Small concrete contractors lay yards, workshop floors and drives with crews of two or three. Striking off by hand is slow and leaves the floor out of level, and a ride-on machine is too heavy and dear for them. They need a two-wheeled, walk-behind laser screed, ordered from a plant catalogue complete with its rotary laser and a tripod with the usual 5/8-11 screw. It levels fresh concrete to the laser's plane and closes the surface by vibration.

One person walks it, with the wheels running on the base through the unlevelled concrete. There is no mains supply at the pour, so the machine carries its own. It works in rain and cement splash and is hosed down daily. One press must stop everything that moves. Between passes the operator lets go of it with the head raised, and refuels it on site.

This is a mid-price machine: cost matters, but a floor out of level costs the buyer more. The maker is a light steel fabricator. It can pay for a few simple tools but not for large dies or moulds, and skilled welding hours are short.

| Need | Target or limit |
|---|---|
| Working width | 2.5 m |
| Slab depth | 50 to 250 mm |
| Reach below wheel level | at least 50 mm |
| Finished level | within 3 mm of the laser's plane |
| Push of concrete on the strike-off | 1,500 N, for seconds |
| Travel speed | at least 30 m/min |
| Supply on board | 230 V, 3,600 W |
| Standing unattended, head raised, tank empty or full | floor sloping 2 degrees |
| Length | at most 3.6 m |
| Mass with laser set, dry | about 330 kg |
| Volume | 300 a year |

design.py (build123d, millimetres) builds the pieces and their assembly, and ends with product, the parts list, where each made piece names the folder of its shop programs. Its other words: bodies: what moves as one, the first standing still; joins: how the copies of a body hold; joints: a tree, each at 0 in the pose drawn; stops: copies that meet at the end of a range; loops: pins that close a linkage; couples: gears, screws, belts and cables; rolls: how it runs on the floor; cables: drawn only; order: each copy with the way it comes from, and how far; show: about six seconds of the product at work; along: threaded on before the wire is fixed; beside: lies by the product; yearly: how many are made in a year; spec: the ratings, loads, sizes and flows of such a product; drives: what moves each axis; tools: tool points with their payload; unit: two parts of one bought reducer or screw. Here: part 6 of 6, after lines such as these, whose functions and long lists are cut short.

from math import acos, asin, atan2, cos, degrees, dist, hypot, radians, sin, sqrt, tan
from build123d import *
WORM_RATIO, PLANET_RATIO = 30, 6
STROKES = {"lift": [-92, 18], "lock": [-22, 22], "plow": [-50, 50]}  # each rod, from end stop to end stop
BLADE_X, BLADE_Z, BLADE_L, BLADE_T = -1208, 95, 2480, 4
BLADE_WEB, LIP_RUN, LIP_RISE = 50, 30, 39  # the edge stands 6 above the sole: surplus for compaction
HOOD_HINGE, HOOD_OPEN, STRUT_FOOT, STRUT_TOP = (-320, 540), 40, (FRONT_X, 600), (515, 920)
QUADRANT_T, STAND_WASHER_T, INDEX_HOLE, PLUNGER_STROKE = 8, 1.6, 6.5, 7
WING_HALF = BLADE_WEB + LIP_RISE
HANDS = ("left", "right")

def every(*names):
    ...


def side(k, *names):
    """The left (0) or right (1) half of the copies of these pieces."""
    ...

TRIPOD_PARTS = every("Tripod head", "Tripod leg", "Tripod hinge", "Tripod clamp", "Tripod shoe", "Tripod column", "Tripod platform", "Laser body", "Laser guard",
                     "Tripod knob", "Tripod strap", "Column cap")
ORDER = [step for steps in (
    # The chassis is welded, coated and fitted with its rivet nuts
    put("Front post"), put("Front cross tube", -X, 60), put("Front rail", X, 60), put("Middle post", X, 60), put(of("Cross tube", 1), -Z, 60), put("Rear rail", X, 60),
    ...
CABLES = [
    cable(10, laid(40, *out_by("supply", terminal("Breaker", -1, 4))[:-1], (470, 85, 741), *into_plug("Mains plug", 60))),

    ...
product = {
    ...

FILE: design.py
    "couples": [couple for k, hand in enumerate(HANDS) for couple in (
        {"follows": f"{hand} worm", "drive": f"{hand} wheel", "ratio": WORM_RATIO, "between": side(k, "Worm", "Worm wheel"), "unit": True},
        {"follows": f"{hand} rotor", "drive": f"{hand} worm", "ratio": PLANET_RATIO, "between": side(k, "Sun gear", "Worm"), "unit": True})],
    "stops": [{"joint": "hood", "at": 0, "between": ["Hood-1", "Edge trim-1"]}, {"joint": "hood", "at": HOOD_OPEN, "between": ["Strut rod-1", "Strut tube-1"]},
              *[{"joint": name.lower(), "at": end, "between": every(f"{name} rod", f"{name} actuator")} for name in ("Lift", "Lock") for end in STROKES[name.lower()]]],
    "drives": [
        # 2.39 N m x 180 x 0.7; the amplifiers limit the peak to 150%, for the reducers' sake
        *[{"joint": f"{hand} wheel", "by": side(k, "Servo stator", "Servo rotor"), "rated": 300, "peak": 450, "speed": 100, "brake": True} for k, hand in enumerate(HANDS)],
        {"joint": "lift", "by": ["Lift actuator-1", "Lift rod-1"], "rated": 6000, "peak": 6000, "speed": 12, "brake": True},
        *[{"joint": f"{hand} plow", "by": side(k, "Plow actuator", "Plow rod"), "rated": 1500, "peak": 1500, "speed": 25, "brake": True} for k, hand in enumerate(HANDS)],
        {"joint": "vibrator", "by": ["Vibrator case-1", "Vibrator rotor-1"], "rated": 0.2, "peak": 0.5, "speed": 18000},
    ],
    "tools": [{"on": "Plow blade-1", "at": [BLADE_X + LIP_RUN, 0, BLADE_Z - WING_HALF], "payload_kg": 0}],
    # With all weight discs on the tail post the machine stands on its wheels and castor, and the lift raises the head with no hand on the grips.
    # For screeding, six discs go onto the arm's weight post: the plate then floats on the concrete, and the unloaded stand is folded.
    "rolls": {"along": [1, 0, 0], "wheels": [["left wheel", "Tyre-1"], ["right wheel", "Tyre-2"], ["castor wheel", "Castor wheel-1"]]},
    "beside": TRIPOD_PARTS,
    # Every cable has a core for each lead; only the console's wires and the earth wires are single cores.
    # 230 V AC, 15.7 A, from the generator: "supply" (3 x 2.5) > breaker > mains filter > control supply, and > contactor > both servo amplifiers and the power supply.
    #   With everything running it carries 11 A, and 15 A with both servos at their peak.
    # Earth: the supply's third core > mounting plate > cabinet wall > lid, and > chassis > axle and generator, each on a screw of its own.
    # 24 V DC drive rail, 62 A, from the power supply (2 x 10): terminal strip > relay board (fuse 30 A, 2 x 4) and the laser controller's drivers (20 A, 2 x 2.5).
    #   It carries 21 A running, and 57 A if the lift starts with both plow drivers at their limit; the controller never starts lift and vibrator together.
    # 24 V DC control rail, 3.1 A, from the control supply: terminal strip > controller with console and contactor coil (1.2 A, fuse 2 A),
    #   the laser controller's logic with receivers and tilt sensor (0.8 A, 2 A), fan (0.1 A, 1 A). No motor hangs on it.
    # Wheel servos, 4 A and 6 A peak: their amplifiers, by the "motor" cables (4 x 1 with earth + 2 x 0.5); encoders: the "encoder" cables.
    # Their brakes, 0.5 A each: relay K6, fuse 2 A, by the "motor" cables.
    # Lift actuator, 7 A and 35 A at start: K1 and K2, fuse 15 A, by "lift" (2 x 1.5); its own end switches cut it at both ends of its stroke.
    # Vibrator, 3.3 A and 16 A at start: K3, fuse 7.5 A, by "vibrator" (2 x 1.5). Lock solenoid, 0.8 A: K4, fuse 2 A, by "lock" (2 x 0.75).
    # Work lamp, 0.75 A: K5, fuse 2 A, by "lamp" (2 x 0.5).
    # Plow actuators, 4 A and 8 A peak: the laser controller's drivers, by the "plow" cables (2 x 1.5). Receivers and tilt sensor: its inputs, by the coiled leads and "tilt".
    # Buttons, switches, dials, thumb stick, lamps and hour meter: junction block > "console" (30 x 0.25, fuse 1 A) > controller, on 20 inputs and 16 outputs.
    # The wheels run only while the thumb stick is held over, with both hands on the grips.
    # Stop button: one NC contact lies in the contactor's coil circuit, so both servos and the whole drive rail (plow, lift, vibrator) lose their power,
    #   the brakes set and the axle locks; the other tells the controller, which waits for a green button before it closes the contactor again.
    # Its NO contact and the key switch each earth the ignition directly, by a cable of their own from the junction block (2 x 0.75): that needs no supply.
    "cables": CABLES,
    "order": ORDER,
    "show": [
        {"move": {"lift": -60}, "seconds": 1},
        {"move": {"roll": -240}, "seconds": 1},
        {"move": {"lift": 0}, "seconds": 1},
        {"move": {"plunger": PLUNGER_STROKE}, "seconds": 0.2},
        {"move": {"stand": 90}, "seconds": 0.6},
        {"move": {"plunger": 0}, "seconds": 0.2},
        {"move": {"roll": -120, "vibrator": 180, "left plow": -22, "right plow": -10}, "seconds": 1.2, "steady": True},
        {"move": {"roll": 0, "vibrator": 360, "left plow": 0, "right plow": 0}, "seconds": 1.2, "steady": True},
    ],
    "spec": {"grams": 328000,
             "volts": 230, "watts": 3600,
             "loads": [{"on": "Plow blade-1", "newtons": 1500, "way": [-1, 0, 0], "at": [BLADE_X + BLADE_T, 0, BLADE_Z]}]},
}
